**Hand-over after the visit to the state police bomb squad**

They will tender for a tracked bomb disposal robot with a gripping arm, so that no officer has to walk up to a suspect object. With the other forces that buy on the same terms, I expect 100 a year.

What the tender will test:
- Climb and descend stairs of 40° with 200 mm risers. Drive at 4.5 km/h or more on the flat.
- Pass a 650 mm doorway. In a corridor, work to either side without turning the vehicle.
- Lift 11 kg at full arm reach. Reach 1,200 mm beyond the front of the tracks, at floor level too. Grip objects up to 250 mm wide.
- Carry the squad's disrupter and fire it, on two separate circuits.
- The operator has only pictures: the way ahead, the jaws, and an overview from at least 1.8 m up.
- Four hours of mixed work on one charge. Their vans have 24 V, 10 A chargers.
- If radio or power fails, it stops, and the arm holds its load.
- Rain, mud and hosing down.

It travels in their van. The tail lift carries 250 kg and is 1,450 mm deep; the tracks must stand wholly on it, though the arm may overhang. Clear height inside is 1,650 mm.

As a public buyer they want batteries and wearing parts that more than one supplier can deliver. Their own workshop must be able to take off the arm or the overview camera without cutting a wire. Radio is the normal link, but leave an entry for a fibre cable.

Bids will land near €150,000, so factory cost should stay around €70,000.

We are a machining and sheet-metal shop working from inch stock. Special tooling has to pay for itself on 100 robots a year. Our deburring drum takes parts up to 300 mm; anything longer costs hand or machine time.

## Design

**What the brief means in loads**

- Stairs at the 250 kg limit: 250 × 9.81 × sin 40° / 2 = 788 N per side.
- A 200 mm riser at 40° puts the step edges 311 mm apart.
- Full reach is 1,754 mm from shoulder to grip point, so 11 kg gives 189 Nm. I estimate the arm at 25 kg, centred 0.9 m out: another 221 Nm.

**1. Tracks that change shape**

Fixed tracks on wheels of this size (244 mm over the cleats) meet a 200 mm riser above their axle, at 122 mm, and stall. Fixed tracks with a raised nose would climb. Within 1,450 mm, though, a nose raised 30° leaves a flat part that ends about 326 mm from the middle. At full reach only 519 Nm (177 kg without the arm, centred an estimated 27 mm forward) then hold the robot down, against 398 Nm that tip it.

I use short main tracks on axles 408 mm apart, with a swinging pair of track arms (articulators) at each end, 338 mm long and moving ±70°. Raised 30°, their tip wheels stand 291 mm up, above the riser. Laid down, they support the robot 542 mm from the middle: 894 Nm against 322. On the main tracks alone it would tip, with 307 against 441. So the articulators must be down before a full-reach lift. The controller must refuse any reach that would tip the robot until their angle sensors show them down, and keep them down while the arm is out. With the arm square to the side on level ground, the robot stands even at full reach: the main track's outer edge, 280 mm from the middle, gives 177 × 9.81 × 0.28 = 486 Nm against 311. The controller's limits for the angles between and for slopes have still to be worked out, and may cost reach there.

**2. Two gears instead of a large motor**

Climbing at 4.5 km/h would take 788 N × 1.25 m/s = 985 W per side. A 500 W motor with a two-speed head is enough before belt losses:
- High gear: 122 rpm on a 109.25 mm pitch radius gives 5.0 km/h.
- Low gear: 92 Nm, where the stair needs 788 × 0.109 = 86.

Each motor lies inside a hollow axle, the right one in front and the left one behind. End to end in one axle, two 280 mm motors would not fit the width. The belt drives the other sprocket.

**3. Belts that cannot slip**

Each 110 mm wide sprocket carries the main belt outside and an articulator belt inside. Moulded lugs engage seven notches. Each belt's cord ply is a whole number of 98.06 mm pitches long, 16 or 14, so several lugs share the pull. Peak pull is 115 / 0.109 = 1,050 N on a 30 kN aramid ply. With six belts per robot, the moulds serve 600 a year; whether they pay must be worked out from quotes.

**4. Articulator drive**

Standing on all four tips at 250 kg, each pair carries half: 125 × 9.81 × 0.338 = 414 Nm. A 180 Nm self-locking worm gearmotor through 17:56 teeth of module 3 gives about 560 Nm. If its 225 Nm clutch slips, the tooth load is 9.4 kN. The pinion therefore runs in its own two bronze bushes, and the motor only turns it. One side is geared; a 25.4 × 38.1 mm tie bar takes the torque across.

**5. Batteries low and ordinary**

A lithium pack would be lighter, but usually ties the buyer to one supplier. Two 12 V, 35 Ah lead-acid batteries of group U1 are sold everywhere, and the mass limit allows their 23 kg. They stand end to end in a well between the sprockets. A hose from each leads its charging gas outside, so they must be a version with a central gas outlet. The charging socket has its own 15 A fuse ahead of the isolator.

**6. A turret, without slip rings**

Turning the tracks in a corridor is what the buyer wants to avoid. The turret turns ±95°, so loose wires can simply twist through a 29 mm liner at its centre. On a 15° side slope the loaded arm asks 410 × sin 15° = 106 Nm; the drive gives 150. One crossed roller bearing, 70 × 100 mm, carries the tilt.

**7. Arm joints that hold without power**

Planetary motors with brakes would need extra wires and power to release. I put a bought self-locking worm unit ahead of two planetary stages that we cut ourselves: 6 × 5.09 = 30.5:1, less about 6% loss. Elbow and wrist share one reducer, which helps the cost.

| Joint | Needs, Nm | Rated, Nm |
|---|---|---|
| Shoulder | 410 | 430 |
| Elbow | 213 | 240 |
| Wrist pitch | 127 | 160 |

The elbow's need is 11 kg at 1.156 m and an estimated 16 kg at 0.56 m; the wrist's, 11 kg at 0.811 m and 9 kg at 0.45 m.

The links are square 6061 tube. The upper arm, 63.5 × 3.18 mm, sees about 361 Nm at its 34 mm plug hole: 38 MPa nominal on the 9,600 mm³ left there, and about 113 at the hole's edge, where 6061-T6 yields at 240.

**8. Wrist and gripper**

- A 150 mm slide adds reach. Pushed straight up it lifts at most 20 kg, 196 N, against 400 N. Slanted, friction adds to that: level and fully out, 11 kg presses the guides with 624 N. The push needed at the worst slant is still to be worked out.
- Roll gives 25 Nm; 11 kg held 150 mm off the axis needs 16.
- Links 125 mm long keep the jaws parallel and open them to 283 mm.
- The grip drive gives 55 Nm for both fingers: 27.5 / 0.125 = 220 N each. At a friction of 0.5 that holds 220 N, twice the payload.
- The disrupter goes on a block beside the wrist, and its leads on four posts on the forearm.

**9. An overview that fits the van**

A fixed mast with its lens at 1.8 m would not enter the van. Mine telescopes by 356 + 254 = 610 mm. One actuator for that stroke would measure 718 mm between its pins, beside a column only 465 mm high, so I use two. They lift about 6 kg, 60 N, with 200 N each. Pan and tilt have 3 Nm each; the camera's offset asks under 1 Nm. The mast rides on the turret, so the overview turns with the arm. Two more cameras watch the jaws and the way ahead.

**10. Stopping**

The stop button lies in series with the coil of the drive contactor and with the firing supply. The controller must also drop the contactor when the link is lost; its software is not in the model yet. Track and roll brakes then close, and the worms hold the arm. Eight boards of one 96 × 56 mm outline share a CAN bus.

**Making it at 100 a year**

- Hull: laser-cut 6061 plate and folded 5052 sheet, TIG welded. The 15.88 mm frame plates are faced to 12.7 mm round the axles after welding, which brings all four spindle seats true.
- Both axles and their frames use the same pieces, turned by 180°.
- Arm and mast: sawn tube with welded plates; the arm's flanges are drilled after welding.
- Gears: turned and hobbed; suns and planets in case-hardened 16MnCr5, ring gears broached, if two broaches pay on 300 a year.
- Blocks, yokes and fingers: milled from solid, since castings would not repay their patterns.
- Small parts go through the drum; the 297 mm tie bar just fits. Articulator plates and turret plate are longer, so the mill breaks their edges.
- Cable inlets: sintered nylon, without a mould.
- Bought: motors, bearings, seals, actuators, cameras, radios, batteries.

**Assembly**

1. Weld and machine the hull; fit the turret gearmotor.
2. Fit articulator motors, spindles with track motors, gears, articulators and tie bars.
3. Fit driver tray, batteries, then the power plate with its boards.
4. Fit sprockets, wheels and belts; each idler goes on last.
5. Fit turret, arm, wrist and gripper, then mast, head and radio box.
6. Lay the remaining harnesses and close the covers.

**Service**

Arm, wrist, mast and head part at plug pairs. To tension a belt, pull the idler's rubber cap, slacken its bolt and turn the jack screw, 5 mm each way.

**Check against the brief**

The stronger drive that the shoulder needs, and perhaps the elbow too, is not yet in the model that follows. It, the push for the wrist's slide, the disrupter block's screws, the tipping limits left open in section 1 and for stairs, and the controller's software hold up release; whether a second moulder for the belts may follow before delivery is a question for the buyer.

- Stairs: not yet shown. 77 Nm at the estimated 224 kg leaves 15 of the 92 for belt losses; these and grip are to be tested, and may call for a lower gear. Against tipping back, support can end 542 − 311 = 231 mm behind the middle, so a centre of mass over the middle must lie below 231 / tan 40° = 275 mm; its height has to be worked out.
- Speed: met, 5.0 km/h.
- Doorway: met, 581 mm over the hub screws.
- Work to either side: the turret allows it, on two conditions. Slewing swings the mast's foot about 130 mm outside the tracks on the other side, and a camera panned outward about 210 mm; the corridor must leave that room, and the buyer has yet to give its width. Beyond 35° of turret, or when slewing with the upper arm below 35°, the front articulators must stand below 38°, or plate, arm or conduit strikes them. The controller must enforce the second.
- 11 kg at full reach: missed with a disrupter of 2 kg or more on the wrist; without one, to be tested. On the estimated arm mass the shoulder has only 5% in hand. An arm a tenth heavier would use it up, and so would a 2 kg disrupter on the wrist; weigh the first one. The shoulder needs a stronger worm unit, sized for that weight with the squad's disrupter on; its gears and motor current must then be worked out again. The elbow must be checked with the same load: a disrupter of about 5 kg, 0.53 m out, uses up its 27 Nm in hand.
- Reach: met, 1,455 mm at shoulder height and about 1,360 mm at the floor.
- Grip width: met, 283 mm.
- Disrupter, two circuits: provided; the block's six M4 screws and the four that hold its face must be worked out for its recoil, then firing tested.
- Overview: met, lens at 2.0 m.
- Four hours: to be tested. 840 Wh allows at most 210 W on average, and less when drawn in four hours, while steady climbing takes about 42 A (2 × 25 A × 77 / 92) and empties the batteries in under an hour. The buyer must describe the mix, so that its mean power can be worked out.
- Van charger: to be tested. A charger at its full 10 A would leave a 10 A fuse nothing in hand, so the fuse is 15 A, which 10 A loads to two thirds. The socket is rated for 15 A too, and the lead's AWG16 silicone wires bear it.
- Stop and hold: provided; to be tested.
- Rain and hosing: to be tested.
- Tail lift: length met, the tracks are 1,297 mm long. Mass is specified at 202 kg and the pieces are estimated at 224; the 26 kg left must also cover the disrupter and the stronger shoulder drive, so weigh the first robot with both.
- Van height: met, 1,490 mm at the worst camera tilt.
- Second sources: met for bearings; to be confirmed for batteries, which need a central gas outlet. Belts, acetal guides, jaw pads, bronze bushes and the slide's wiper are our own. The buyer gets drawings from which other shops can make all but the belts. For the belts the need is missed: a second moulder must be approved, at the cost of a trial batch and perhaps more moulds.
- Arm and camera removal: met.
- Radio link: provided; range to be tested.
- Fibre entry: met, a blanked port in the rear wall.
- Cost: not costed; the parts list must be priced before the bid. Cut stock, shared reducers, identical axles, one board outline and lead-acid batteries serve it.

Three more weak spots stay open until the buyer has judged them. Changing a battery means lifting out the power plate. An articulator belt comes off only after the main belt. The track plates leave just 28 mm above the floor.

design.py (build123d, millimetres) builds the pieces and their assembly, and ends with product, the parts list, where each made piece names the folder of its shop programs. Part 1 of 7:

FILE: design.py
"""X is forward, y to the robot's left, z up."""
import math
from collections import defaultdict
from contextlib import contextmanager
from dataclasses import dataclass, replace
from functools import cache

from build123d import *


# ---------------------------------------------------------------- stock and standard sizes
GA16, GA13, GA11, T3_16, T1_4, T3_8, T1_2, T5_8, T3_4 = 1.52, 2.28, 3.04, 4.76, 6.35, 9.53, 12.7, 15.88, 19.05  # inch sheet and plate
TUBE_WALL = 3.18
PITCH = {2.5: 0.45, 3: 0.5, 4: 0.7, 5: 0.8, 6: 1, 8: 1.25, 10: 1.5}  # ISO 261 coarse
CLEARANCE = {2.5: 2.9, 3: 3.4, 4: 4.5, 5: 5.5, 6: 6.6, 8: 9, 10: 11}  # ISO 273 medium
CAP, BUTTON, SUNK, HEX, GRUB = "ISO4762", "ISO7380", "ISO10642", "ISO4017", "ISO4026"
SCREW_NAMES = {CAP: "Cap screw", BUTTON: "Button screw", SUNK: "Countersunk screw", HEX: "Hex bolt", GRUB: "Set screw"}
HEADS = {  # diameter, height, key
    CAP: {2.5: (4.5, 2.5, 2), 3: (5.5, 3, 2.5), 4: (7, 4, 3), 5: (8.5, 5, 4), 6: (10, 6, 5), 8: (13, 8, 6)},
    BUTTON: {3: (5.7, 1.65, 2), 4: (7.6, 2.2, 2.5), 5: (9.5, 2.75, 3), 6: (10.5, 3.3, 4), 8: (14, 4.4, 5)},
    SUNK: {3: (6.72, 1.86, 2), 4: (8.96, 2.48, 2.5), 5: (11.2, 3.1, 3), 6: (13.44, 3.72, 4), 8: (17.92, 4.96, 5)},
    HEX: {6: (11.5, 4, 10), 8: (15, 5.3, 13)},
    GRUB: {4: (4, 0, 2), 6: (6, 0, 3)},
}
BEARINGS = {  # ISO 15: bore, outside, width
    "6004": (20, 42, 12), "6801": (12, 21, 5), "6804": (20, 32, 7), "6902": (15, 28, 7), "61808": (40, 52, 7),
    "61820": (100, 125, 13), "RB5013": (50, 80, 13), "RB7013": (70, 100, 13),
}
LEAD_IN = 0.5  # on turned edges, unless a piece has its own
RUNNING = 0.06  # off the shaft, on diameter
PRESSED = 0.08  # on the shaft, on diameter
RAW_PLAY, GLIDE = 0.3, 0.5  # across a raw tube: for what is fixed in or on it, and for what slides
END_PLAY = 0.3
CLAMP_GAP = 0.2  # left beside a bearing's ring, so that the screws squeeze the ring
DOWEL_GRIP = 0.03  # off the hole for a bought pin
DOWEL_SLIP, DOWEL_BOND = 0.02, 0.2  # on the hole that slides over a pin, and on one that is filled with epoxy round it
O_RING_DEPTH, O_RING_WIDTH = 0.8, 1.3  # of a groove, in cords
GLAND_PITCH = 1.5  # EN 60423

AL, AL_SHEET, AL_HARD = "aluminium 6061-T6", "aluminium 5052-H32", "aluminium 7075-T6"
ALLOY, STAINLESS, BRONZE, ACETAL = "alloy steel 42CrMo4", "stainless steel 303", "phosphor bronze", "acetal (POM)"
GEAR_STEEL = "case-hardening steel 16MnCr5"
GREY_PAINT, BLACK = "#78858a paint", "black plastic"


def bearing_seat(number):
    """A ball bearing's grip in aluminium lasts to 60 C. Crossed roller rings are clamped, and need little."""
    outside = BEARINGS[number][1]
    return outside - (0.01 if number.startswith("RB") else 0.005 * round(outside / 10))


def journal(number):
    """g6: the inner ring slides on by hand, so that no force of fitting passes the balls."""
    return BEARINGS[number][0] - 0.02


def o_ring_groove(land, bore, cord, middle):
    """Steps for turned: a land, and after it the groove of a ring that seals in that bore."""
    return (land, middle - O_RING_WIDTH * cord / 2), (bore - 2 * O_RING_DEPTH * cord, middle + O_RING_WIDTH * cord / 2)


# ---------------------------------------------------------------- sketches
def polar(radius, angle, about=(0, 0)):
    return about[0] + radius * math.cos(math.radians(angle)), about[1] + radius * math.sin(math.radians(angle))


def circle_of(count, diameter, first=0, about=(0, 0)):
    return [polar(diameter / 2, first + k * 360 / count, about) for k in range(count)]


def grid(us, vs):
    return [(u, v) for u in us for v in vs]


def both(size):
    return -size, size


def outline(*corners):
    """A sketch through corners (u, v) or (u, v, radius)."""
    face = Face(Wire.make_polygon([corner[:2] for corner in corners]))
    for corner in corners:
        if len(corner) > 2 and corner[2]:
            face = face.fillet_2d(corner[2], [face.vertices().sort_by_distance((*corner[:2], 0))[0]])
    return face


def mirrored(*corners):
    """A sketch whose upper half runs through these corners."""
    return outline(*corners, *[(c[0], -c[1], *c[2:]) for c in reversed(corners)])


def rect(u0, u1, v0, v1, radius=0):
    return outline((u0, v0, radius), (u1, v0, radius), (u1, v1, radius), (u0, v1, radius))


def square(side, radius=0):
    return rect(*both(side / 2), *both(side / 2), radius)


def disc(diameter, at=(0, 0)):
    return Pos(*at) * Face(Wire.make_circle(diameter / 2))


def hexagon(flats, at=(0, 0)):
    return outline(*circle_of(6, flats / math.cos(math.radians(30)), about=at))


def slot(u0, u1, width, v=0):
    r = width / 2
    a, b, c, d = (u0 + r, v - r), (u1 - r, v - r), (u1 - r, v + r), (u0 + r, v + r)
    return Face(Wire([Edge.make_line(a, b), Edge.make_three_point_arc(b, (u1, v), c), Edge.make_line(c, d), Edge.make_three_point_arc(d, (u0, v), a)]))


def flatted(diameter, flat):
    """A round with one flat, that far from its centre."""
    return disc(diameter) - rect(flat, diameter, *both(diameter))


def box_section(width, height, wall, radius=0):
    w, h = width / 2, height / 2
    return rect(-w, w, -h, h, radius) - rect(wall - w, w - wall, wall - h, h - wall, max(radius - wall, 0))


def wraps(wheels):
    """For wheels (u, v, radius) taken anticlockwise, a negative radius lying outside the loop: where a band meets each, and how far it turns."""
    leave = [math.degrees(math.atan2(b[1] - a[1], b[0] - a[0]) - math.acos((a[2] - b[2]) / math.dist(a[:2], b[:2]))) for a, b in zip(wheels, wheels[1:] + wheels[:1])]
    return [(leave[k - 1], (leave[k] - leave[k - 1]) % 360 - (360 if wheel[2] < 0 else 0)) for k, wheel in enumerate(wheels)]


def wrapped(wheels, offset=0):
    """The sketch inside a band drawn taut round the wheels."""
    arcs = [[polar(wheel[2] + offset, meet + turn * part, wheel[:2]) for part in (0, 0.5, 1)] for wheel, (meet, turn) in zip(wheels, wraps(wheels))]
    return Face(Wire([edge for arc, after in zip(arcs, arcs[1:] + arcs[:1]) for edge in (Edge.make_three_point_arc(*arc), Edge.make_line(arc[2], after[0]))]))


@dataclass(frozen=True)
class Gear:
    """Involute spur teeth, 20 degrees, with a tooth on the u axis."""
    module: float
    teeth: int

    @property
    def radius(self):
        return self.module * self.teeth / 2

    @property
    def backlash(self):
        return 0.08 * self.module

    def flank(self, ring=False, steps=2):
        """Radius and half angle of a tooth, from root to tip; with ring, of the gap in a ring gear."""
        base = self.radius * math.cos(math.radians(20))
        root, tip = (self.radius + k * self.module for k in ((-0.9, 1.25) if ring else (-1.25, 1)))
        involute = lambda r: math.tan(math.acos(base / r)) - math.acos(base / r)
        thick = math.pi * self.module / 2 + (self.backlash if ring else -self.backlash)
        half = lambda r: math.degrees(thick / (2 * self.radius) + involute(self.radius) - involute(max(r, base)))
        start = base if base > root + 0.1 else root
        return [(r, half(r)) for r in [root] * (start > root) + [start + (tip - start) * (k / steps) ** 1.3 for k in range(steps + 1)]]

    def sketch(self, ring=False):
        flank, step, edges = self.flank(ring), 360 / self.teeth, []
        for k in range(self.teeth):
            up, down = ([polar(r, k * step + side * half) for r, half in flank] for side in (-1, 1))
            edges += [Edge.make_line(*side[:2]) for side in (up, down) if len(side) > 3]
            edges += [Edge.make_three_point_arc(*side[-3:]) for side in (up, down)]
            edges.append(Edge.make_three_point_arc(up[-1], polar(flank[-1][0], k * step), down[-1]))
            edges.append(Edge.make_three_point_arc(down[0], polar(flank[0][0], (k + 0.5) * step), polar(flank[0][0], (k + 1) * step - flank[0][1])))
        return Face(Wire(edges))


# ---------------------------------------------------------------- features, used inside BuildPart
# A feature runs along "x", "y" or "z" between two levels; its sketch is drawn in the other two coordinates.
SKETCH_PLANES = {"x": Plane.YZ, "y": Plane.XZ, "z": Plane.XY}
CENTRE = [(0, 0)]


def spot(axis, level, at=(0, 0)):
    return Vector({"x": (level, *at), "y": (at[0], level, at[1]), "z": (*at, level)}[axis])


def facing(axis, level, way, at=(0, 0)):
    """The place at that spot whose z points along the axis, in the sense of way."""
    return Plane(spot(axis, level, at), x_dir=spot(axis, 0, (1, 0)), z_dir=spot(axis, way)).location


def pad(axis, start, end, sketch, mode=Mode.ADD):
    faces = [Pos(spot(axis, start)) * SKETCH_PLANES[axis].location * face for one in (sketch if isinstance(sketch, list) else [sketch]) for face in one.faces()]
    extrude(faces, abs(end - start), dir=spot(axis, end - start).normalized(), mode=mode)


def pocket(axis, start, end, sketch):
    pad(axis, start, end, sketch, Mode.SUBTRACT)


def half_section(corners):
    """A sketch to revolve about z, through corners (diameter, level)."""
    corners = [c for c, before in zip(corners, corners[-1:] + corners) if math.dist(c, before) > 1e-6]
    return Face(Wire.make_polygon([(d / 2, 0, z) for d, z in corners]))


def turned(start, outside, bore=(), edge=LEAD_IN, axis="z", at=(0, 0)):
    """A revolved body from level start. outside and bore list (diameter, level where it ends), or (from, to, level) for a taper; outer corners are chamfered."""
    sides = []
    for steps in (outside, bore or [(0, outside[-1][-1])]):
        levels = [start] + [step[-1] for step in steps]
        sides.append([corner for step, level in zip(steps, levels) for corner in (Vector(step[0] / 2, level), Vector(step[-2] / 2, step[-1]))])
    ring = sides[0] + sides[1][::-1]
    ring = [p for p, before in zip(ring, ring[-1:] + ring) if (p - before).length > 1e-6]
    corners = []
    for before, p, after in zip(ring[-1:] + ring, ring, ring[1:] + ring[:1]):
        come, go = p - before, after - p
        size = min(edge, 0.35 * come.length, 0.35 * go.length) if p.X > 0 and come.normalized().cross(go.normalized()).Z > 0.99 else 0
        corners += [p - come.normalized() * size, p + go.normalized() * size]
    place = facing(axis, 0, 1, at)
    revolve(place * half_section([(2 * p.X, p.Y) for p in corners]), Axis.Z.located(place))


def cove(diameter, waist, start, end):
    a, b = (diameter / 2, 0, start), (diameter / 2, 0, end)
    arc = Edge.make_three_point_arc(a, (waist / 2, 0, (start + end) / 2), b)
    beyond = (diameter, 0, (start + end) / 2)
    revolve(Face(Wire([arc, Edge.make_line(b, beyond), Edge.make_line(beyond, a)])), Axis.Z, mode=Mode.SUBTRACT)


def drilled(axis, mouth, way, steps, points):
    """Holes whose wall runs through steps (diameter, depth)."""
    drill = Solid.revolve(half_section([(0, steps[0][1]), *steps, (0, steps[-1][1])]), 360, Axis.Z)
    add([facing(axis, mouth, way, point) * drill for point in points], mode=Mode.SUBTRACT)


def holes(axis, mouth, end, diameter, points=CENTRE, blind=False):
    depth = abs(end - mouth)
    drilled(axis, mouth, end - mouth, [(diameter, 0), (diameter, depth), (0, depth + 0.18 * diameter * blind)], points)


def tapped(axis, mouth, end, size, points=CENTRE):
    """Blind threads; the tap drill runs two pitches further."""
    depth, core = abs(end - mouth), round(size - PITCH[size] + 0.01, 1)
    floor = depth + 2 * PITCH[size]
    drilled(axis, mouth, end - mouth, [(size, 0), (size, depth), (core, depth), (core, floor), (0, floor + 0.3 * core)], points)


@dataclass(frozen=True)
class Screws:
    """A pattern of like screws along an axis: the heads bear at level seat, and the tapped piece begins at level face."""
    kind: str
    size: float
    length: float
    axis: str
    seat: float
    face: float
    points: list

    @property
    def way(self):
        return math.copysign(1, self.face - self.seat)

    @property
    def opposite(self):
        return replace(self, seat=-self.seat, face=-self.face)

    def clear(self, counterbore=0):
        """Their holes in the clamped piece."""
        head, hole = HEADS[self.kind][self.size][0], CLEARANCE[self.size]
        mouth = [(head, 0), (hole, (head - hole) / 2)] if self.kind == SUNK else [(hole, 0)]
        recess = [(head + 1, -counterbore), (head + 1, 0)] if counterbore else []
        drilled(self.axis, self.seat, self.way, [*recess, *mouth, (hole, abs(self.face - self.seat))], self.points)

    def tap(self, through=0):
        """Their threads: blind, or through a wall that thick."""
        if through:
            holes(self.axis, self.face, self.face + self.way * through, self.size, self.points)
        else:
            tapped(self.axis, self.face, self.seat + self.way * (self.length + 1.6 * PITCH[self.size]), self.size, self.points)


@dataclass(frozen=True)
class Dowels:
    """Like pins along an axis: their free ends lie at level end, and the piece that grips them begins at level face."""
    size: float
    length: float
    axis: str
    end: float
    face: float
    points: list

    @property
    def way(self):
        return math.copysign(1, self.face - self.end)

    @property
    def opposite(self):
        return replace(self, end=-self.end, face=-self.face)

    def slip(self, through=0):
        """Their holes in the piece that they locate: as deep as they stand out, or through a wall that thick."""
        holes(self.axis, self.face - self.way * through if through else self.end, self.face, self.size + DOWEL_SLIP, self.points)

    def grip(self, through=0):
        """Their seats: blind, or through a wall that thick."""
        floor = self.face + self.way * through if through else self.end + self.way * (self.length + 1)
        holes(self.axis, self.face, floor, self.size - DOWEL_GRIP, self.points, blind=not through)


UP, DOWN, AHEAD, BEHIND, LEFT, RIGHT = (0, 0, 1), (0, 0, -1), (1, 0, 0), (-1, 0, 0), (0, 1, 0), (0, -1, 0)
PLUGS = {  # how deep each goes in, and its diameter or its two sides
    "Mini-Fit 2x3": (9, 13.8, 9.6), "Micro-Fit 2x3": (6, 9.9, 6.9), "Micro-Fit 2x2": (6, 6.9, 6.9), "JST GH 6": (3, 8.8, 4.2), "JST GH 4": (3, 6.3, 4.2),
    "JST GH 2": (3, 3.8, 4.2), "push-pull 6": (10, 8), "M8 6": (7, 8), "M8 4": (7, 8), "SMA": (4, 5),
}


@dataclass(frozen=True)
class Socket:
    """A keyed socket on a bought unit: the middle of its mouth, and the way its plug comes out."""
    plug: str
    at: tuple
    out: tuple
    row: tuple
    exit: tuple = None

    def draw(self):
        depth, *across = PLUGS[self.plug]
        place = Plane(self.at, x_dir=self.row, z_dir=self.out).location
        mouth = lambda more: place * (disc(across[0] + 2 * more) if len(across) == 1 else rect(*both(across[0] / 2 + more), *both(across[1] / 2 + more)))
        extrude(mouth(1.2), depth + 2, dir=-Vector(self.out))
        extrude(mouth(0.2), depth, dir=-Vector(self.out), mode=Mode.SUBTRACT)


# ---------------------------------------------------------------- parts list
PIECES = {}


def title(function):
    return function.__name__.removeprefix("make_").replace("_", " ").capitalize()


def made(material, finish=None, **more):
    """Enters a piece that the shop makes."""
    def enter(function):
        PIECES[title(function)] = {"folder": function.__name__.removeprefix("make_"), "material": material, **({"finish": finish} if finish else {}), **more}
        return cache(function)
    return enter


def bought(name, grams, finish, *screws, threads=(), **more):
    """Enters a bought piece, with the screw patterns that go into it."""
    tapped_holes = [thread(False, s.size, s.axis, s.face, s.seat + s.way * (s.length + 1.6 * PITCH[s.size]), point) for s in screws for point in s.points]

    def enter(function):
        PIECES[title(function)] = {"bought": name, "grams": grams, "finish": finish, "threads": [*tapped_holes, *threads], **more}
        return cache(function)
    return enter


def thread(male, size, axis, start, end, at=(0, 0), pitch=None):
    return {"male": male, "d": size, "pitch": pitch or PITCH[size], "from": list(spot(axis, start, at)), "to": list(spot(axis, end, at))}


def gland_thread(size, axis, start, end, at):
    return thread(False, size, axis, start, end, at, GLAND_PITCH)


# ---------------------------------------------------------------- standard parts
@cache
def make_screw(kind, size, length):
    head, height, key = HEADS[kind][size]
    tip = [(0, -length), (0.8 * size, -length), (size, 0.1 * size - length)]
    crown = {
        CAP: [(size, 0), (head, 0), (head, 0.9 * height), (0.9 * head, height), (0, height)],
        BUTTON: [(size, 0), (head, 0), (head, 0.15 * height), (0.85 * head, 0.55 * height), (0.45 * head, height), (0, height)],
        SUNK: [(size, -height), (head, 0), (0, 0)],
    }.get(kind, [(size, 0), (0, 0)])
    with BuildPart() as screw:
        revolve(half_section(tip + crown), Axis.Z)
        if kind == HEX:
            pad("z", 0, height, hexagon(key))
        else:
            pocket("z", crown[-1][1], crown[-1][1] - 0.4 * size, hexagon(key))
    return screw.part


WASHERS = {
    "conical spring washer DIN 6796 M6": (6.4, 14, 1.5), "conical spring washer DIN 6796 M8": (8.4, 18, 2),  # as they lie when drawn flat
    "large washer ISO 7093 M8": (8.4, 24, 2), "large washer ISO 7093 M5": (5.3, 15, 1.2), "large washer ISO 7093 M6": (6.4, 18, 1.6),
}


@cache
def make_washer(name):
    bore, outside, thickness = WASHERS[name]
    with BuildPart() as washer:
        pad("z", 0, thickness, disc(outside) - disc(bore))
    return washer.part


@cache
def make_bearing_ring(number, inner):
    bore, outside, width = BEARINGS[number]
    race = bore + 0.32 * (outside - bore)
    with BuildPart() as ring:
        turned(0, [(race if inner else outside, width)], [(bore if inner else race + 0.6, width)], edge=0 if inner else 0.3)
    return ring.part


@cache
def make_lip_seal(shaft, outside, width):
    heel = (shaft + outside) / 2
    with BuildPart() as seal:
        revolve(half_section([(outside, 0), (outside, width), (shaft + 2, width), (shaft, 2), (shaft, 1), (shaft + 3, 1), (heel, width - 2), (outside - 3, width - 2), (outside - 3, 0)]), Axis.Z)
    return seal.part


@cache
def make_o_ring(bore, cord):
    with BuildPart() as ring:
        Torus((bore + cord) / 2, cord / 2)
    return ring.part


GLAND_THREAD, GLAND_HEIGHT = 5, 20


@cache
def make_gland(size, cable):
    with BuildPart() as gland:
        turned(-GLAND_THREAD, [(size, 8), (size + 3, 15), (size + 3, size - 1, GLAND_HEIGHT)], [(size - 3, 8), (cable, GLAND_HEIGHT)])
        pad("z", 0, 4, hexagon(size + 3) - disc(size - 1))
        pad("z", 9, 14, hexagon(size + 3.5) - disc(size - 1))
    return gland.part


@cache
def make_conduit_fitting(size, conduit):
    """The conduit ends in its collet, and only the cables pass the thread."""
    with BuildPart() as fitting:
        turned(-GLAND_THREAD, [(size, 2), (conduit + 6, GLAND_HEIGHT)], [(size - 4, 4), (conduit, GLAND_HEIGHT)])
        pad("z", 0, 4, hexagon(size + 5) - disc(size - 1))
        pad("z", 10, 17, hexagon(conduit + 7) - disc(conduit + 2))
    return fitting.part


ELBOW_NECK, ELBOW_BEND, ELBOW_COLLET = 4, 22, 16
ELBOW_OUTLET = Pos(ELBOW_BEND, 0, ELBOW_NECK + ELBOW_BEND) * Rot(0, 90, 0)


@bought("liquid-tight swivel elbow M20 x 1.5, swept 90 degrees, nickel brass, for conduit of 16 mm outside", 60, "chrome", threads=[thread(True, 20, "z", 0, -GLAND_THREAD, pitch=GLAND_PITCH)])
def make_conduit_elbow():
    with BuildPart() as elbow:
        turned(-GLAND_THREAD, [(20, 0)], [(16, 0)], 0)
        pad("z", 0, ELBOW_NECK, hexagon(25) - disc(16))
        revolve(Pos(0, 0, ELBOW_NECK) * (disc(20) - disc(16)), Axis((ELBOW_BEND, 0, ELBOW_NECK), LEFT), 90)
        turned(ELBOW_BEND, [(23, ELBOW_BEND + ELBOW_COLLET)], [(16, ELBOW_BEND + ELBOW_COLLET)], axis="x", at=(0, ELBOW_NECK + ELBOW_BEND))
    return elbow.part


# ================================================================ hull
AXLE_X, AXLE_Z = 204, 122
HULL_Y, BAY_X, BAY_Y, REAR_X, NOSE_X, DECK_END = 121, 131, 203, -290, 350, 236
FLOOR_Z, RIM_Z, NOSE_Z = 258, 382, 346
HULL_INSIDE, FLOOR_TOP, REAR_INSIDE = HULL_Y - GA11, FLOOR_Z + GA11, REAR_X + T1_4
BEND_R, RIM_WIDTH, GASKET, GASKET_SQUEEZE = 4, 14, 1.5, 0.3
DECK_Z = RIM_Z + GASKET - GASKET_SQUEEZE + GA11
WELL_X, WELL_Y, WELL_Z, WELL_TOP = 67.5, 199, 62, 208  # well between the sprockets for two batteries of BCI group U1, at most 132 x 197 each
BULKHEAD_X = WELL_X + T3_8
BULKHEAD_MID = WELL_X + T3_8 / 2
FRAME_IN = 101.6
FRAME_RAW, FRAME_OUT = FRAME_IN + T5_8, FRAME_IN + T1_2  # the seats of spindles and gear case are faced after welding, to 0.1 mm across the hull
AXLE_TUBE_D = 101.6
HATCH = (80, 190, 100)  # opening in each floor over the articulator drive: from x, to x, half width
TRACK_PLATE_Y = WELL_Y + T3_4
TURRET_X, TURRET_BOX_BACK, TURRET_BOX_Y = 293, -80, 76
RECESS_X, RECESS_Y = TURRET_X + TURRET_BOX_BACK - 2, TURRET_BOX_Y + 2  # the turret box stands outside the sealed hull, in a recess that drains over the nose
CABLE_BORE = 35

SPROCKET_R, TIP_R, IDLER_R, ROLLER_R = 107.5, 92, 31, 31.5
BELT_WIDTH, BELT_BAND, CLEAT = 53, 4.5, 10
CLEAT_ROOM = SPROCKET_R + BELT_BAND + CLEAT + 5  # round an axle, beside a belt
MAIN_IDLER = (0, 162.5)  # set where a belt of 16 sprocket pitches is taut
MAIN_ROLLERS = grid(both(48), [BELT_BAND + CLEAT + ROLLER_R])
TONGUE, TENSION_TRAVEL, SLIDE_FLANGE = 14, 5, (26, 38, 5)  # each idler's axle bolt goes into a slide that a jack screw sets

ARM_GEAR, ARM_PINION = Gear(3, 56), Gear(3, 17)  # articulator gearing
PINION_ANGLE = 127
PINION_AT = polar(ARM_GEAR.radius + ARM_PINION.radius, PINION_ANGLE)
GEAR_CASE = [(0, 0, ARM_GEAR.radius + 4.5), (*PINION_AT, ARM_PINION.radius + 4.5)]  # the room inside it
GEAR_CASE_WALL, GEAR_CASE_SKID, GEAR_CASE_OUT = 11.5, 93, FRAME_OUT + 33
GEAR_CASE_POINTS = [*(polar(GEAR_CASE[0][2] + 6, angle) for angle in (-58, -6, 46, 186, 238)), *(polar(GEAR_CASE[1][2] + 6, angle, PINION_AT) for angle in (70, 150))]
GEAR_CASE_SCREWS = Screws(CAP, 4, 35, "y", GEAR_CASE_OUT - 6, FRAME_OUT, GEAR_CASE_POINTS)
GEAR_CASE_DOWELS = Dowels(6, 24, "y", FRAME_OUT + 13, FRAME_OUT, [polar(GEAR_CASE[1][2] + 6, 120, PINION_AT), polar(GEAR_CASE[0][2] + 6, 20)])
ARM_PINION_JOURNAL, ARM_PINION_SEAT, ARM_PINION_BUSH = 35, 40, 8  # it runs in a bush on each side of its teeth, and the gear motor only turns it
ARM_PINION_PLAY = 0.1  # off the journals; each bush closes by 0.03 as it is pressed in
TURRET_GEAR, TURRET_PINION, TURRET_PINION_ANGLE = Gear(2, 48), Gear(2, 20), 142.5
TURRET_PINION_AT = polar(TURRET_GEAR.radius + TURRET_PINION.radius, TURRET_PINION_ANGLE)

SPINDLE_PILOT, SPINDLE_CIRCLE, GEARHEAD_PILOT, GEARHEAD_CIRCLE = 94, 123, 50, 65
TRACK_PLATE_SCREWS = Screws(CAP, 5, 25, "y", WELL_Y + 13, WELL_Y, grid(both(BULKHEAD_MID), (74, 170, 197)))
WELL_COVER_SCREWS = Screws(BUTTON, 4, 12, "y", WELL_Y + GA11, WELL_Y, grid(both(BULKHEAD_MID), (218, 238)))
ARM_DRIVE_SCREWS = Screws(SUNK, 6, 25, "y", FRAME_OUT, FRAME_IN, circle_of(4, GEARHEAD_CIRCLE, 0, PINION_AT))
ARM_DRIVE_DOWELS = Dowels(8, 20, "y", FRAME_IN - 10, FRAME_IN, circle_of(2, GEARHEAD_CIRCLE, 40, PINION_AT))  # they take the gear motor's torque
DECK_POINTS = [*grid((REAR_X + 12, -205, -142, 142, 222), both(HULL_INSIDE - 7)), *grid((-119, -78, 78, 119), both(BAY_Y - 11)), *grid((REAR_X + 12, RECESS_X - 10), both(40))]
DECK_SCREWS = Screws(BUTTON, 4, 10, "z", DECK_Z, RIM_Z, DECK_POINTS)
TURRET_BOX_SCREWS = Screws(CAP, 8, 20, "z", NOSE_Z + 8, NOSE_Z, grid((-34, 42), both(88)))
TURRET_BOX_DOWELS = Dowels(8, 20, "z", TURRET_BOX_SCREWS.seat, NOSE_Z, grid([4], both(88)))
TURRET_BOX_SLOT = 9  # the dowel beside the pinion locates the box; the other only clocks it, in a slot of this length
TURRET_DRIVE_SCREWS = Screws(SUNK, 6, 25, "z", NOSE_Z, NOSE_Z - T1_2, circle_of(4, 54, 45, TURRET_PINION_AT))
PINION_JOURNAL, PINION_BUSH, BUSH_FLANGE, BUSH_LENGTH = 20, 23, 1.5, 11.5  # ISO 3547 flanged bushes on both sides of the turret's pinion
PORT_AT = (-96, 345)
PORT_SCREWS = Screws(BUTTON, 3, 6, "x", REAR_X - GA13, REAR_X, grid((PORT_AT[0] - 14, PORT_AT[0] + 14), (PORT_AT[1] - 22, PORT_AT[1] + 22)))
RADIO_ARM_Z = 356
RADIO_ARM_POINTS = grid(both(50), (RADIO_ARM_Z + 1, RADIO_ARM_Z + 15))
RADIO_ARM_SCREWS = Screws(HEX, 6, 16, "x", REAR_X - T3_8, REAR_X, RADIO_ARM_POINTS)
ISOLATOR_AT, CHARGE_AT, PANEL_HOLE = (90, 308), (-92, 300), 22.5  # IEC 60947-5-1 panel holes
DRIVE_CAMERA_SCREWS = Screws(CAP, 3, 8, "z", FLOOR_Z - 4, FLOOR_Z, grid([328], both(26)))
DRIVE_CAMERA_GLAND, DRIVE_CAMERA_Z = (325, -85), 226

BOARD_L, BOARD_W, BOARD_T, SPACER = 96, 56, 1.6, 6  # all boards share one outline
BOARD_HOLES = grid(both(BOARD_L / 2 - 4.5), both(BOARD_W / 2 - 4.5))
BAY_BOARDS = grid(both(81), both(134))
TRAY_X = -212
TRAY_BOARDS = grid((TRAY_X - 34, TRAY_X + 34), both(50))
TRAY_TOP = FLOOR_TOP + T3_16
TRAY_SCREWS = Screws(BUTTON, 3, 8, "z", TRAY_TOP, FLOOR_TOP, grid([TRAY_X], (-85, -25, 25, 85)))
POWER_PLATE_SCREWS = Screws(CAP, 5, 20, "z", TRAY_TOP, FLOOR_Z, grid(both(BULKHEAD_MID), both(76)))


def board_posts(centres):
    """Boards lie with their length across the hull."""
    return [(x - v, y + u) for x, y in centres for u, v in BOARD_HOLES]


def folded(path, thickness, radius):
    """The section of a folded sheet: one face follows path, and the metal lies on its left."""
    points = [Vector(*p) for p in path]
    ways = [(b - a).normalized() for a, b in zip(points, points[1:])]
    near, far = [], []
    for p, come, go in zip(points, ways[:1] + ways, ways + ways[-1:]):
        q = p + Vector(0, 0, 1).cross(come + go) * (thickness / (1 + come.dot(go)))
        turn = come.cross(go).Z
        radii = (0, 0) if abs(turn) < 1e-6 else (radius + thickness, radius) if turn > 0 else (radius, radius + thickness)
        near.append((p.X, p.Y, radii[0]))
        far.append((q.X, q.Y, radii[1]))
    return outline(*near, *far[::-1])


def hull_plan(inset, back, front):
    """The hull with its bays from above, drawn in by inset."""
    y, outer, inner = HULL_Y - inset, max(BEND_R + GA11 - inset, BEND_R), BEND_R + min(inset, GA11)
    return mirrored((back, y), (inset - BAY_X, y, inner), (inset - BAY_X, BAY_Y - inset, outer), (BAY_X - inset, BAY_Y - inset, outer), (BAY_X - inset, y, inner), (front, y))


def deck_plan(inset, back, front):
    return hull_plan(inset, back, front) - rect(RECESS_X - inset, NOSE_X, *both(RECESS_Y + inset), BEND_R + inset)


def deck_opening():
    return hull_plan(GA11 + RIM_WIDTH, REAR_INSIDE + RIM_WIDTH, RECESS_X - GA11 - RIM_WIDTH) + rect(*both(WELL_X + 1), *both(BAY_Y - GA11 - 1))


@made(AL)
def make_bulkhead():
    with BuildPart() as plate:
        pad("x", WELL_X, BULKHEAD_X, rect(*both(WELL_Y), WELL_Z, FLOOR_Z))
        for screws in (TRACK_PLATE_SCREWS, TRACK_PLATE_SCREWS.opposite, WELL_COVER_SCREWS, WELL_COVER_SCREWS.opposite, POWER_PLATE_SCREWS):
            screws.tap()
    return plate.part


@made(AL)
def make_well_floor():
    with BuildPart() as plate:
        pad("z", WELL_Z, WELL_Z + T3_16, rect(*both(WELL_X), *both(WELL_Y)))
    return plate.part


def gear_case_plan(more=0):
    return wrapped(GEAR_CASE, GEAR_CASE_WALL + more) - rect(*both(AXLE_Z), -AXLE_Z, -GEAR_CASE_SKID - more)


FRAME_BOSS, SEAT_MARGIN = 152, 1


def frame_seat(side):
    """What is faced on a frame plate."""
    return gear_case_plan(SEAT_MARGIN) if side > 0 else disc(FRAME_BOSS + 2 * SEAT_MARGIN)


def frame_blank(side):
    """About the axle, x toward the hull's end."""
    pad("y", side * FRAME_IN, side * FRAME_RAW, rect(BULKHEAD_X - AXLE_X, 8, WELL_Z - AXLE_Z, FLOOR_Z - AXLE_Z) + (gear_case_plan() if side > 0 else disc(FRAME_BOSS)))
    pocket("y", side * FRAME_OUT, side * FRAME_RAW, frame_seat(side))
    holes("y", side * FRAME_IN, side * FRAME_OUT, SPINDLE_PILOT)
    holes("y", side * FRAME_IN, side * FRAME_OUT, 8, circle_of(6, SPINDLE_CIRCLE))


@made(AL)
def make_frame_plate():
    with BuildPart() as plate:
        frame_blank(-1)
    return plate.part


@made(AL)
def make_drive_frame_plate():
    """One bore takes the gear motor's pilot and the pinion's inner bush."""
    with BuildPart() as plate:
        frame_blank(1)
        holes("y", FRAME_IN, FRAME_OUT, ARM_PINION_SEAT, [PINION_AT])
        ARM_DRIVE_SCREWS.clear()
        ARM_DRIVE_DOWELS.grip(T1_2)
        GEAR_CASE_SCREWS.tap(T1_2)
        GEAR_CASE_DOWELS.grip(T1_2)
    return plate.part


MOTOR_LEAD_AT = (-13, 76)


@made(AL)
def make_axle_tube():
    with BuildPart() as tube:
        pad("y", *both(FRAME_IN), disc(AXLE_TUBE_D) - disc(AXLE_TUBE_D - 2 * T1_4))
        holes("z", AXLE_TUBE_D / 2, 0, 18, [MOTOR_LEAD_AT])  # way out for the track motor's leads
    return tube.part


@bought("cable sleeve grommet for an 18 mm hole, bore 15, NBR", 2, "black rubber", material="rubber NBR")
def make_lead_grommet():
    top = AXLE_TUBE_D / 2
    with BuildPart() as sleeve:
        turned(top - 13, [(18.6, top), (21, top + 2)], [(15, top + 2)], at=MOTOR_LEAD_AT)
    return sleeve.part


@made(AL)
def make_belly_plate():
    with BuildPart() as plate:
        pad("z", -AXLE_TUBE_D / 2 - T3_16, -AXLE_TUBE_D / 2, rect(BULKHEAD_X - AXLE_X, 4, *both(FRAME_IN)))
    return plate.part


@made(AL)
def make_end_wall():
    with BuildPart() as plate:
        pad("x", *both(T3_16 / 2), rect(*both(FRAME_IN), AXLE_TUBE_D / 2, FLOOR_Z - AXLE_Z))
    return plate.part


@made(AL)
def make_gland_boss():
    with BuildPart() as boss:
        pad("z", 0, T3_16, disc(26) - disc(12))
    return boss.part


@made(AL_SHEET)
def make_front_floor():
    with BuildPart() as sheet:
        pad("z", FLOOR_Z, FLOOR_TOP, hull_plan(GA11, REAR_X, NOSE_X - T3_16) & rect(WELL_X, NOSE_X, *both(BAY_Y)))
        pocket("z", FLOOR_Z, FLOOR_TOP, rect(HATCH[0], HATCH[1], *both(HATCH[2]), 6))
        holes("z", FLOOR_Z, FLOOR_TOP, 18, [DRIVE_CAMERA_GLAND])
        POWER_PLATE_SCREWS.clear()
        DRIVE_CAMERA_SCREWS.tap(GA11)
    return sheet.part


@made(AL_SHEET)
def make_rear_floor():
    with BuildPart() as sheet:
        pad("z", FLOOR_Z, FLOOR_TOP, hull_plan(GA11, REAR_INSIDE, NOSE_X) & rect(REAR_X, -WELL_X, *both(BAY_Y)))
        pocket("z", FLOOR_Z, FLOOR_TOP, rect(-HATCH[1], -HATCH[0], *both(HATCH[2]), 6))
        POWER_PLATE_SCREWS.clear()
        TRAY_SCREWS.tap(GA11)
    return sheet.part


RIGHT_SIDE_PATH = [(REAR_X, -HULL_Y), (-BAY_X, -HULL_Y), (-BAY_X, -BAY_Y), (BAY_X, -BAY_Y), (BAY_X, -HULL_Y), (NOSE_X, -HULL_Y)]
LEFT_SIDE_PATH = [(x, -y) for x, y in reversed(RIGHT_SIDE_PATH)]


@made(AL_SHEET)
def make_right_hull_side():
    with BuildPart() as sheet:
        pad("z", FLOOR_Z, RIM_Z, folded(RIGHT_SIDE_PATH, GA11, BEND_R))
        pocket("y", -BAY_Y, 0, outline((DECK_END, RIM_Z), (NOSE_X, NOSE_Z - 3), (NOSE_X, RIM_Z)))
    return sheet.part


@made(AL_SHEET)
def make_left_hull_side():
    right = make_right_hull_side()
    with BuildPart() as sheet:
        mirror(right, Plane.XZ)
    return sheet.part


@made(AL)
def make_rear_wall():
    with BuildPart() as plate:
        pad("x", REAR_X, REAR_INSIDE, rect(*both(HULL_INSIDE), FLOOR_Z, RIM_Z))
        holes("x", REAR_X, REAR_INSIDE, PANEL_HOLE, [ISOLATOR_AT, CHARGE_AT, PORT_AT])
        pocket("x", REAR_X, REAR_INSIDE, slot(-26, 26, 26, RADIO_ARM_Z))
        RADIO_ARM_SCREWS.tap(T1_4)
        PORT_SCREWS.tap(T1_4)
    return plate.part


@made(AL_SHEET)
def make_port_cover():
    """Blanks the port for the fibre spool."""
    with BuildPart() as sheet:
        pad("x", REAR_X - GA13, REAR_X, Pos(*PORT_AT) * rect(-20, 20, -28, 28, 3))
        PORT_SCREWS.clear()
    return sheet.part


@made(AL)
def make_nose_wall():
    with BuildPart() as plate:
        pad("x", NOSE_X - T3_16, NOSE_X, rect(*both(HULL_INSIDE), FLOOR_Z, NOSE_Z - T1_2))
    return plate.part


@made(AL)
def make_nose_plate():
    """About the turret's axis."""
    with BuildPart() as plate:
        pad("z", NOSE_Z - T1_2, NOSE_Z, rect(TURRET_BOX_BACK - 14, NOSE_X - TURRET_X, *both(HULL_INSIDE)))
        holes("z", NOSE_Z - T1_2, NOSE_Z, CABLE_BORE + 5)
        holes("z", NOSE_Z - T1_2, NOSE_Z, PINION_BUSH, [TURRET_PINION_AT])
        TURRET_BOX_SCREWS.tap(T1_2)
        TURRET_BOX_DOWELS.grip(T1_2)
        TURRET_DRIVE_SCREWS.clear()
    return plate.part


STEP_WIDTH = HULL_INSIDE - RECESS_Y - GA11
RECESS_PATH = [(DECK_END, RECESS_Y + GA11), (RECESS_X - GA11, RECESS_Y + GA11), (RECESS_X - GA11, -RECESS_Y - GA11), (DECK_END, -RECESS_Y - GA11)]


@made(AL_SHEET)
def make_recess_wall():
    """Closes the hull behind the turret box, from the nose plate up to the gasket."""
    with BuildPart() as sheet:
        pad("z", NOSE_Z, RIM_Z, folded(RECESS_PATH, GA11, BEND_R))
    return sheet.part


@made(AL_SHEET)
def make_step_wall():
    with BuildPart() as sheet:
        pad("x", DECK_END - GA11, DECK_END, rect(*both(STEP_WIDTH / 2), NOSE_Z, RIM_Z))
    return sheet.part


def deck_rim(back, front):
    pad("z", RIM_Z - T1_4, RIM_Z, (deck_plan(GA11, REAR_INSIDE, DECK_END - GA11) - deck_opening()) & rect(back, front, *both(BAY_Y)))
    DECK_SCREWS.tap(T1_4)


@made(AL)
def make_front_rim():
    with BuildPart() as plate:
        deck_rim(WELL_X + 2, NOSE_X)
    return plate.part


@made(AL)
def make_rear_rim():
    with BuildPart() as plate:
        deck_rim(REAR_X, -WELL_X - 2)
    return plate.part


@made("rubber NBR", "black rubber")
def make_deck_gasket():
    with BuildPart() as sheet:
        pad("z", RIM_Z - GASKET_SQUEEZE, DECK_Z - GA11, deck_plan(0, REAR_X, DECK_END) - deck_opening())
        replace(DECK_SCREWS, face=RIM_Z - GASKET_SQUEEZE).clear()
    return sheet.part


REST_X, REST_SEAT = -207, 494
REST_SCREWS = Screws(BUTTON, 6, 20, "z", DECK_Z - GA11, DECK_Z, grid([REST_X + T3_4 / 2], (-32, 0, 32)))
SPEAKER_SCREWS = Screws(SUNK, 4, 25, "x", REST_X, REST_X + T3_4, grid(both(28), [455]))
SPEAKER_LEAD = (-4, 436)
DECK_VENT, DECK_VENTS = 30, grid([REST_X + T3_4 + 23], both(21))  # the hull's high outlets, sheltered by the speaker
SPEAKER_SOCKET = Socket("M8 4", (REST_X + T3_4, *SPEAKER_LEAD), BEHIND, UP)


@made(AL_SHEET)
def make_deck_lid():
    with BuildPart() as sheet:
        pad("z", DECK_Z - GA11, DECK_Z, deck_plan(0, REAR_X, DECK_END))
        holes("z", DECK_Z - GA11, DECK_Z, DECK_VENT, DECK_VENTS)
        DECK_SCREWS.clear()
        REST_SCREWS.clear()
    return sheet.part


@made(AL)
def make_arm_rest():
    """The stowed upper arm lies between its horns."""
    with BuildPart() as plate:
        pad("x", REST_X, REST_X + T3_4, rect(-48, 48, DECK_Z, 537))
        pocket("x", REST_X, REST_X + T3_4, outline((-34, REST_SEAT), (34, REST_SEAT), (34, 518), (42, 537), (-42, 537), (-34, 518)))
        holes("x", REST_X, REST_X + T3_4, 13, [SPEAKER_LEAD])
        REST_SCREWS.tap()
        SPEAKER_SCREWS.clear()
    return plate.part


@made("rubber EPDM", "black rubber")
def make_rest_pad():
    with BuildPart() as block:
        pad("z", 0, 10, rect(-9, 9, -30, 30, 1))
    return block.part


@bought("weatherproof talk-back speaker 8 ohm 5 W, 84 x 84 x 46", 420, BLACK, SPEAKER_SCREWS)
def make_speaker():
    back = REST_X + T3_4
    with BuildPart() as speaker:
        pad("z", DECK_Z + 6, DECK_Z + 94, rect(back, back + 46, -42, 42, 5))
        pocket("y", -42, 42, [rect(back + 14, back + 46, z, z + 3) for z in range(400, 472, 7)])
        pad("z", DECK_Z + 6, DECK_Z + 94, rect(back, back + 43, -39, 39, 4))
        SPEAKER_SCREWS.tap()
        SPEAKER_SOCKET.draw()
    return speaker.part


def badge(width, height):
    pad("z", 0, 0.76, rect(*both(width / 2), *both(height / 2), 2))


@made("brass C260", "brass")
def make_name_plate():
    with BuildPart() as sheet:
        badge(114, 52)
    return sheet.part


@made("brass C260", "black paint")
def make_nose_badge():
    with BuildPart() as sheet:
        badge(84, 28)
    return sheet.part


@made("brass C260", "brass")
def make_serial_plate():
    with BuildPart() as sheet:
        badge(58, 22)
    return sheet.part


@made("brass C260", "black paint")
def make_data_plate():
    with BuildPart() as sheet:
        badge(38, 14)
    return sheet.part


def jack_screw(idler, face, length):
    """It comes down through the edge of the plate that has that outer face, and bears on the slide's tongue."""
    tip = idler[1] + TONGUE / 2
    return Screws(GRUB, 6, length, "z", tip + length, tip, [(idler[0], face - math.copysign(T1_2 / 2, face))])


def tension_slot(idler, face, edge):
    half = (TONGUE + GLIDE) / 2
    pocket("y", face, 0, Pos(*idler) * rect(-half, half, *both(half + TENSION_TRAVEL), 1))
    holes("z", edge, idler[1], 6, jack_screw(idler, face, 0).points)


@made(STAINLESS)
def make_tension_slide():
    """Its flange covers the slot over the whole travel."""
    width, length, thickness = SLIDE_FLANGE
    with BuildPart() as slide:
        pad("z", -T1_2 - thickness, -T1_2, rect(*both(width / 2), *both(length / 2), 6))
        pad("z", -T1_2, -0.7, square(TONGUE, 2))
        holes("z", 0, -T1_2 - thickness, 8)
    return slide.part


def slide_recess():
    return Pos(*MAIN_IDLER) * rect(*both(SLIDE_FLANGE[0] / 2 + 1), *both(SLIDE_FLANGE[1] / 2 + TENSION_TRAVEL + 1), 6)


@made(AL)
def make_track_plate():
    """Closes the battery well, and carries the main track's idler and rollers."""
    with BuildPart() as plate:
        pad("y", WELL_Y, TRACK_PLATE_Y, rect(*both(BULKHEAD_X + 1.5), 28, WELL_TOP, 4))
        pocket("y", WELL_Y, TRACK_PLATE_Y, [disc(2 * CLEAT_ROOM, (x, AXLE_Z)) for x in both(AXLE_X)])
        pocket("y", WELL_Y, TRACK_PLATE_Y - T1_2, slide_recess())
        tension_slot(MAIN_IDLER, TRACK_PLATE_Y, WELL_TOP)
        holes("z", WELL_TOP, WELL_TOP - 10, CLEARANCE[6], jack_screw(MAIN_IDLER, TRACK_PLATE_Y, 0).points)
        holes("y", WELL_Y, TRACK_PLATE_Y, 8, MAIN_ROLLERS)
        TRACK_PLATE_SCREWS.clear(7)
    return plate.part


SEAL_GAP, SEAL_HEIGHT = 2, 3  # over and under each well cover, and the free height of the strip that fills it
KEYHOLES, GAS_OUTLET, GAS_NIPPLE_END = both(40), (0, 228), WELL_Y - 10


@made(AL_SHEET)
def make_well_cover():
    """A battery's gas leaves by the nipple in its middle. Its keyholes let air into the hull, which leaves by the deck."""
    with BuildPart() as sheet:
        pad("y", WELL_Y, WELL_Y + GA11, rect(*both(BULKHEAD_X + 1.5), WELL_TOP + SEAL_GAP, FLOOR_Z - SEAL_GAP, 2))
        pocket("y", WELL_Y, WELL_Y + GA11, [disc(17, (x, 241)) + rect(x - 5, x + 5, 220, 241, 4) for x in KEYHOLES])
        holes("y", WELL_Y, WELL_Y + GA11, 6, [GAS_OUTLET])
        WELL_COVER_SCREWS.clear()
    return sheet.part


@bought("self-adhesive EPDM sealing strip 3 x 3 x 152", 1, "black rubber", material="rubber EPDM")
def make_well_seal():
    with BuildPart() as strip:
        pad("z", 0, SEAL_HEIGHT, rect(-76, 76, -1.5, 1.5))
    return strip.part


@bought("self-adhesive ePTFE vent membrane 40 x 40", 1, BLACK)
def make_vent_membrane():
    with BuildPart() as patch:
        pad("z", 0, 0.3, square(40, 4))
    return patch.part


@bought("bulkhead hose nipple M6 for 4 mm bore, nickel brass", 4, "chrome", threads=[thread(True, 6, "y", WELL_Y + GA11, WELL_Y - 1, GAS_OUTLET)])
def make_gas_nipple():
    with BuildPart() as nipple:
        turned(GAS_NIPPLE_END, [(4, WELL_Y - 1), (6, WELL_Y + GA11)], edge=0, axis="y", at=GAS_OUTLET)
        pad("y", WELL_Y + GA11, WELL_Y + GA11 + 4, hexagon(10, GAS_OUTLET))
        holes("y", GAS_NIPPLE_END, WELL_Y + GA11 + 4, 2.8, [GAS_OUTLET])
    return nipple.part

@bought("sealed colour drive camera 12 V 2 W with LED ring, 36 x 50", 160, "aluminium")
def make_drive_camera():
    with BuildPart() as camera:
        turned(312, [(36, 362)], [(0, 360), (14, 362)], 1.5, "x", (0, DRIVE_CAMERA_Z))
        pad("z", 240, FLOOR_Z - 4, rect(320, 336, -8, 8))
        pad("z", FLOOR_Z - 4, FLOOR_Z, rect(318, 338, -33, 33, 4))
        DRIVE_CAMERA_SCREWS.clear()
    return camera.part


# ================================================================ running gear
# Round pieces on the axles lie along z, their levels counted from the hull's middle plane.
ARM_LENGTH, FRONT_ARM_ANGLE, REAR_ARM_ANGLE, ARM_SWING = 338, 32, 29, 70
SPINDLE_FLANGE = FRAME_OUT + 13
GEAR_IN = SPINDLE_FLANGE + 2
ARM_IN = GEAR_IN + 19
ARM_OUT = ARM_IN + T1_2
JOURNAL_D, JOURNAL_END, BUSH_D = 105, ARM_OUT + END_PLAY, 115
JOURNAL_SEALS = (SPINDLE_FLANGE + 4, ARM_OUT - 4)  # two O-rings keep the bush's grease in
ARM_TEETH = (FRAME_OUT + 1, FRAME_OUT + 23)
GEAR_SEAL, GEAR_SEAL_CORD, GEAR_SEAL_AT = 159, 2.5, ARM_IN - 5.5  # the O-ring in the gear case's bore
SEAL_LEAD_IN, SEAL_LEAD_ANGLE = 2.5, 20  # ISO 3601-2, at the mouth that passes over the greased ring; its edges are rounded and polished
SPROCKET_IN, SPROCKET_OUT, NOTCHES = 168, 278, 7
CORD_WIDTH, CORD, CORD_LINE = 49, 1.2, 1.75  # the belts' ply of cords, and how far its middle lies from their inner face
PITCH_R = SPROCKET_R + CORD_LINE
LUG_PITCH = math.tau * PITCH_R / NOTCHES
NOTCH_PHASE = math.degrees(AXLE_X % LUG_PITCH / PITCH_R)  # the lowest notch stands so far toward the middle, where a lug lies
SPROCKET_BEARINGS, SPINDLE_WALL, SPINDLE_END = (178, 233 + CLAMP_GAP), 234, 246
SPLINE = (6, 21, 25, 5)  # ISO 14: keys, minor and major diameter, width of a key
SPLINE_RELIEF = 0.36  # a11, off the shaft's major diameter
LUG_WIDTH, LUG_TIP, LUG_HEIGHT, LUG_LENGTHS = 32, 16, 10, (34, 26)  # a drive lug tapers to pass the rollers' waists
GUIDE_WIDTH, GUIDE_HEIGHT, GUIDE_PLAY = 8, 5, 0.4
COVER_NOTCH, DRIVE_NOTCH = (15, 21), (10, 22.5)  # half widths at the floor and past the rim; the second leans as a lug's flank does on the sprocket
SHAFT_D, KEY, KEY_TOP, KEYWAY_TOP = 22, 6, 13.5, 13.8  # DIN 6885 key on a 22 mm shaft
BELT_MID = 35.5  # from the plate that carries a wheel
BELT_IN, BELT_OUT = BELT_MID - BELT_WIDTH / 2, BELT_MID + BELT_WIDTH / 2
ARM_IDLER = (170, 51)  # set where a belt of 14 sprocket pitches is taut
BELT_SLOPE = math.asin((SPROCKET_R - TIP_R) / ARM_LENGTH)
ARM_ROLLERS = [(u, (u * math.sin(BELT_SLOPE) - SPROCKET_R + ROLLER_R) / math.cos(BELT_SLOPE)) for u in (126, 212)]
ROLLER_BEARINGS, ROLLER_AXLE_END = (BELT_IN, 44), 51 + END_PLAY
TIP_IN, TIP_OUT, TIP_BEARINGS, TIP_AXLE_END, TIP_CIRCLE = 10, 61, (10, 41), 53 + END_PLAY, 42
SPROCKET_SEAT, TIP_SEAT, SPOOL_SEAT = bearing_seat("61820"), bearing_seat("6004"), bearing_seat("6902")
TIP_DISH, DISH_DEPTH = (70, 150), 4
TIE_AT, HUB_CIRCLE = 117, 137

SPINDLE_SCREWS = Screws(CAP, 8, 16, "z", FRAME_OUT + 4.5, FRAME_OUT, circle_of(6, SPINDLE_CIRCLE))
TRACK_MOTOR_SCREWS = Screws(SUNK, 6, 25, "z", SPINDLE_END, SPINDLE_WALL, circle_of(4, GEARHEAD_CIRCLE + 3, 45))
SPINDLE_CAP_SCREWS = Screws(SUNK, 5, 16, "z", SPINDLE_END + CLAMP_GAP + T3_16, SPINDLE_END, circle_of(4, 78))
RIM_SCREWS = Screws(CAP, 6, 20, "z", SPROCKET_OUT + 5, SPROCKET_OUT, circle_of(NOTCHES, 190))
DRIVE_HUB_SCREWS = Screws(CAP, 6, 16, "z", SPROCKET_OUT + T1_4, SPROCKET_OUT, circle_of(6, 82, 15))
ARM_HUB_SCREWS = Screws(SUNK, 8, 30, "y", ARM_OUT, ARM_IN, circle_of(6, HUB_CIRCLE))
TIE_SCREWS = Screws(SUNK, 8, 35, "y", ARM_OUT, ARM_IN, grid([TIE_AT], both(39)))
TIE_MIDDLE_SCREW = replace(TIE_SCREWS, points=[(TIE_AT, 0)])
TIE_DOWELS = Dowels(12, 28, "y", ARM_OUT, ARM_IN, grid([TIE_AT], both(20)))
TIP_AXLE_SCREWS = Screws(SUNK, 6, 20, "y", ARM_IN, ARM_OUT, circle_of(6, TIP_CIRCLE, 0, (ARM_LENGTH, 0)))
TIP_END_SCREW = Screws(BUTTON, 8, 16, "z", TIP_AXLE_END + 2, TIP_AXLE_END, CENTRE)
ROLLER_SCREW = Screws(CAP, 8, 65, "z", ROLLER_AXLE_END + 2, 0, CENTRE)


@made(ALLOY, "zinc steel")
def make_spindle():
    land = JOURNAL_D - 0.25
    grooves = [step for middle in JOURNAL_SEALS for step in o_ring_groove(land, JOURNAL_D, 2, middle)]
    with BuildPart() as spindle:
        turned(FRAME_OUT - 6, [(SPINDLE_PILOT - RUNNING, FRAME_OUT), (144, SPINDLE_FLANGE), *grooves, (land, JOURNAL_END), (journal("61820"), SPINDLE_END)], [(88, SPINDLE_WALL), (GEARHEAD_PILOT, SPINDLE_END)])
        SPINDLE_SCREWS.clear(9)
        TRACK_MOTOR_SCREWS.clear()
        SPINDLE_CAP_SCREWS.tap(SPINDLE_END - SPINDLE_WALL)
    return spindle.part


SEAL_LAND = 110


@made("stainless steel 420")
def make_seal_ring():
    """Keeps the articulator on its journal. The land of the sprocket's lip seal is hardened and ground."""
    with BuildPart() as ring:
        turned(JOURNAL_END, [(124, JOURNAL_END + 4), (SEAL_LAND, SPROCKET_BEARINGS[0] - 1.5), (107, SPROCKET_BEARINGS[0])], [(100.1, SPROCKET_BEARINGS[0])])
    return ring.part


@made(AL)
def make_spindle_sleeve():
    """Between the inner rings of a sprocket's bearings."""
    with BuildPart() as sleeve:
        turned(SPROCKET_BEARINGS[0] + BEARINGS["61820"][2], [(107, SPROCKET_BEARINGS[1])], [(100.2, SPROCKET_BEARINGS[1])])
    return sleeve.part


@made(AL)
def make_spindle_cap():
    """Clamps both inner rings, the sleeve and the seal ring."""
    with BuildPart() as ring:
        pad("z", SPINDLE_END + CLAMP_GAP, SPINDLE_CAP_SCREWS.seat, disc(107) - disc(54))
        SPINDLE_CAP_SCREWS.clear()
    return ring.part


def notches(halves=DRIVE_NOTCH):
    """The pockets for the belts' lugs; a lobe lies on x."""
    return [Rot(0, 0, (k + 0.5) * 360 / NOTCHES) * mirrored((86, halves[0], 8), (112, halves[1])) for k in range(NOTCHES)]


@made(AL)
def make_sprocket():
    """A groove under each belt takes its guide teeth."""
    belts, half = (ARM_OUT + BELT_MID, TRACK_PLATE_Y + BELT_MID), GUIDE_WIDTH / 2 + GUIDE_PLAY
    grooves = [step for y in belts for step in ((2 * SPROCKET_R, y - half), (2 * (SPROCKET_R - GUIDE_HEIGHT - GUIDE_PLAY), y + half))]
    with BuildPart() as wheel:
        turned(SPROCKET_IN, [*grooves, (2 * SPROCKET_R, SPROCKET_OUT)], [(130, SPROCKET_IN + 8), (SPROCKET_SEAT, SPROCKET_BEARINGS[0] + 13), (119, SPROCKET_BEARINGS[1] - CLAMP_GAP), (SPROCKET_SEAT, SPINDLE_END + 1), (150, SPROCKET_OUT)])
        pocket("z", SPROCKET_IN, SPROCKET_OUT, notches())
        RIM_SCREWS.tap()
    return wheel.part


def sprocket_cover_blank():
    pad("z", SPROCKET_OUT, RIM_SCREWS.seat, disc(2 * SPROCKET_R - 1))
    pad("z", RIM_SCREWS.seat, DRIVE_HUB_SCREWS.seat, disc(166))
    pocket("z", SPROCKET_OUT, RIM_SCREWS.seat, notches(COVER_NOTCH))
    RIM_SCREWS.clear()


@made(AL)
def make_sprocket_cover():
    with BuildPart() as cover:
        sprocket_cover_blank()
    return cover.part


@made(AL)
def make_drive_cover():
    with BuildPart() as cover:
        sprocket_cover_blank()
        DRIVE_HUB_SCREWS.clear()
    return cover.part


@made(ALLOY, "blackened steel")
def make_drive_hub():
    with BuildPart() as hub:
        turned(SPINDLE_END - 2, [(44, SPROCKET_OUT - 12), (96, SPROCKET_OUT)], [(SHAFT_D, SPROCKET_OUT)])
        pocket("z", SPINDLE_END - 2, SPROCKET_OUT, rect(0, KEYWAY_TOP, *both(KEY / 2)))
        DRIVE_HUB_SCREWS.tap(12)
    return hub.part


# High gear gives 5 km/h. Low gear gives 2 km/h, and the 85 Nm a side of a 45 degree stair at 23 A, for as long as it takes.
TRACK_DRIVE = "two-speed planetary gear motor 24 V 500 W: 30:1, 122 rpm, 39 Nm, or 75:1, 49 rpm, 92 Nm (115 Nm for 30 s), with shift solenoid and spring-applied brake, each 24 V 12 W, 84 x 280"
TRACK_MOTOR_END = SPINDLE_WALL - 280


@bought(TRACK_DRIVE, 7600, "black paint", TRACK_MOTOR_SCREWS)
def make_track_motor():
    with BuildPart() as motor:
        turned(TRACK_MOTOR_END, [(74, -12), (84, 140), (76, 146), (82, SPINDLE_WALL), (GEARHEAD_PILOT - RUNNING, SPINDLE_WALL + 5)], [(0, SPINDLE_WALL - 30), (25.1, SPINDLE_WALL + 5)], 1)
        TRACK_MOTOR_SCREWS.tap()
    return motor.part


@bought(TRACK_DRIVE, 300, "steel")
def make_track_motor_shaft():
    with BuildPart() as shaft:
        turned(SPINDLE_WALL - 29.9, [(25, SPINDLE_END - 2), (SHAFT_D - 0.02, SPROCKET_OUT - 2)])
        pad("z", SPINDLE_END, SPROCKET_OUT - 4, rect(0, KEY_TOP, *both(KEY / 2 - 0.01)))
    return shaft.part


ARM_DRIVE = "self-locking worm and planetary gear motor 24 V 150 W, 825:1, 180 Nm, splined shaft, with 225 Nm slip clutch, tacho, 3-turn absolute angle sensor on the output, and two dowel holes in its flange"
ARM_MOTOR_AT, ARM_MOTOR_TOP = (PINION_AT[0] - 22, FRAME_IN - 120), PINION_AT[1] + 140
ARM_MOTOR_PILOT, ARM_SENSOR = FRAME_IN + 3, (34, 7)
ARM_PINION_BUSHES = (ARM_TEETH[0] - END_PLAY - ARM_PINION_BUSH, ARM_TEETH[1] + END_PLAY)
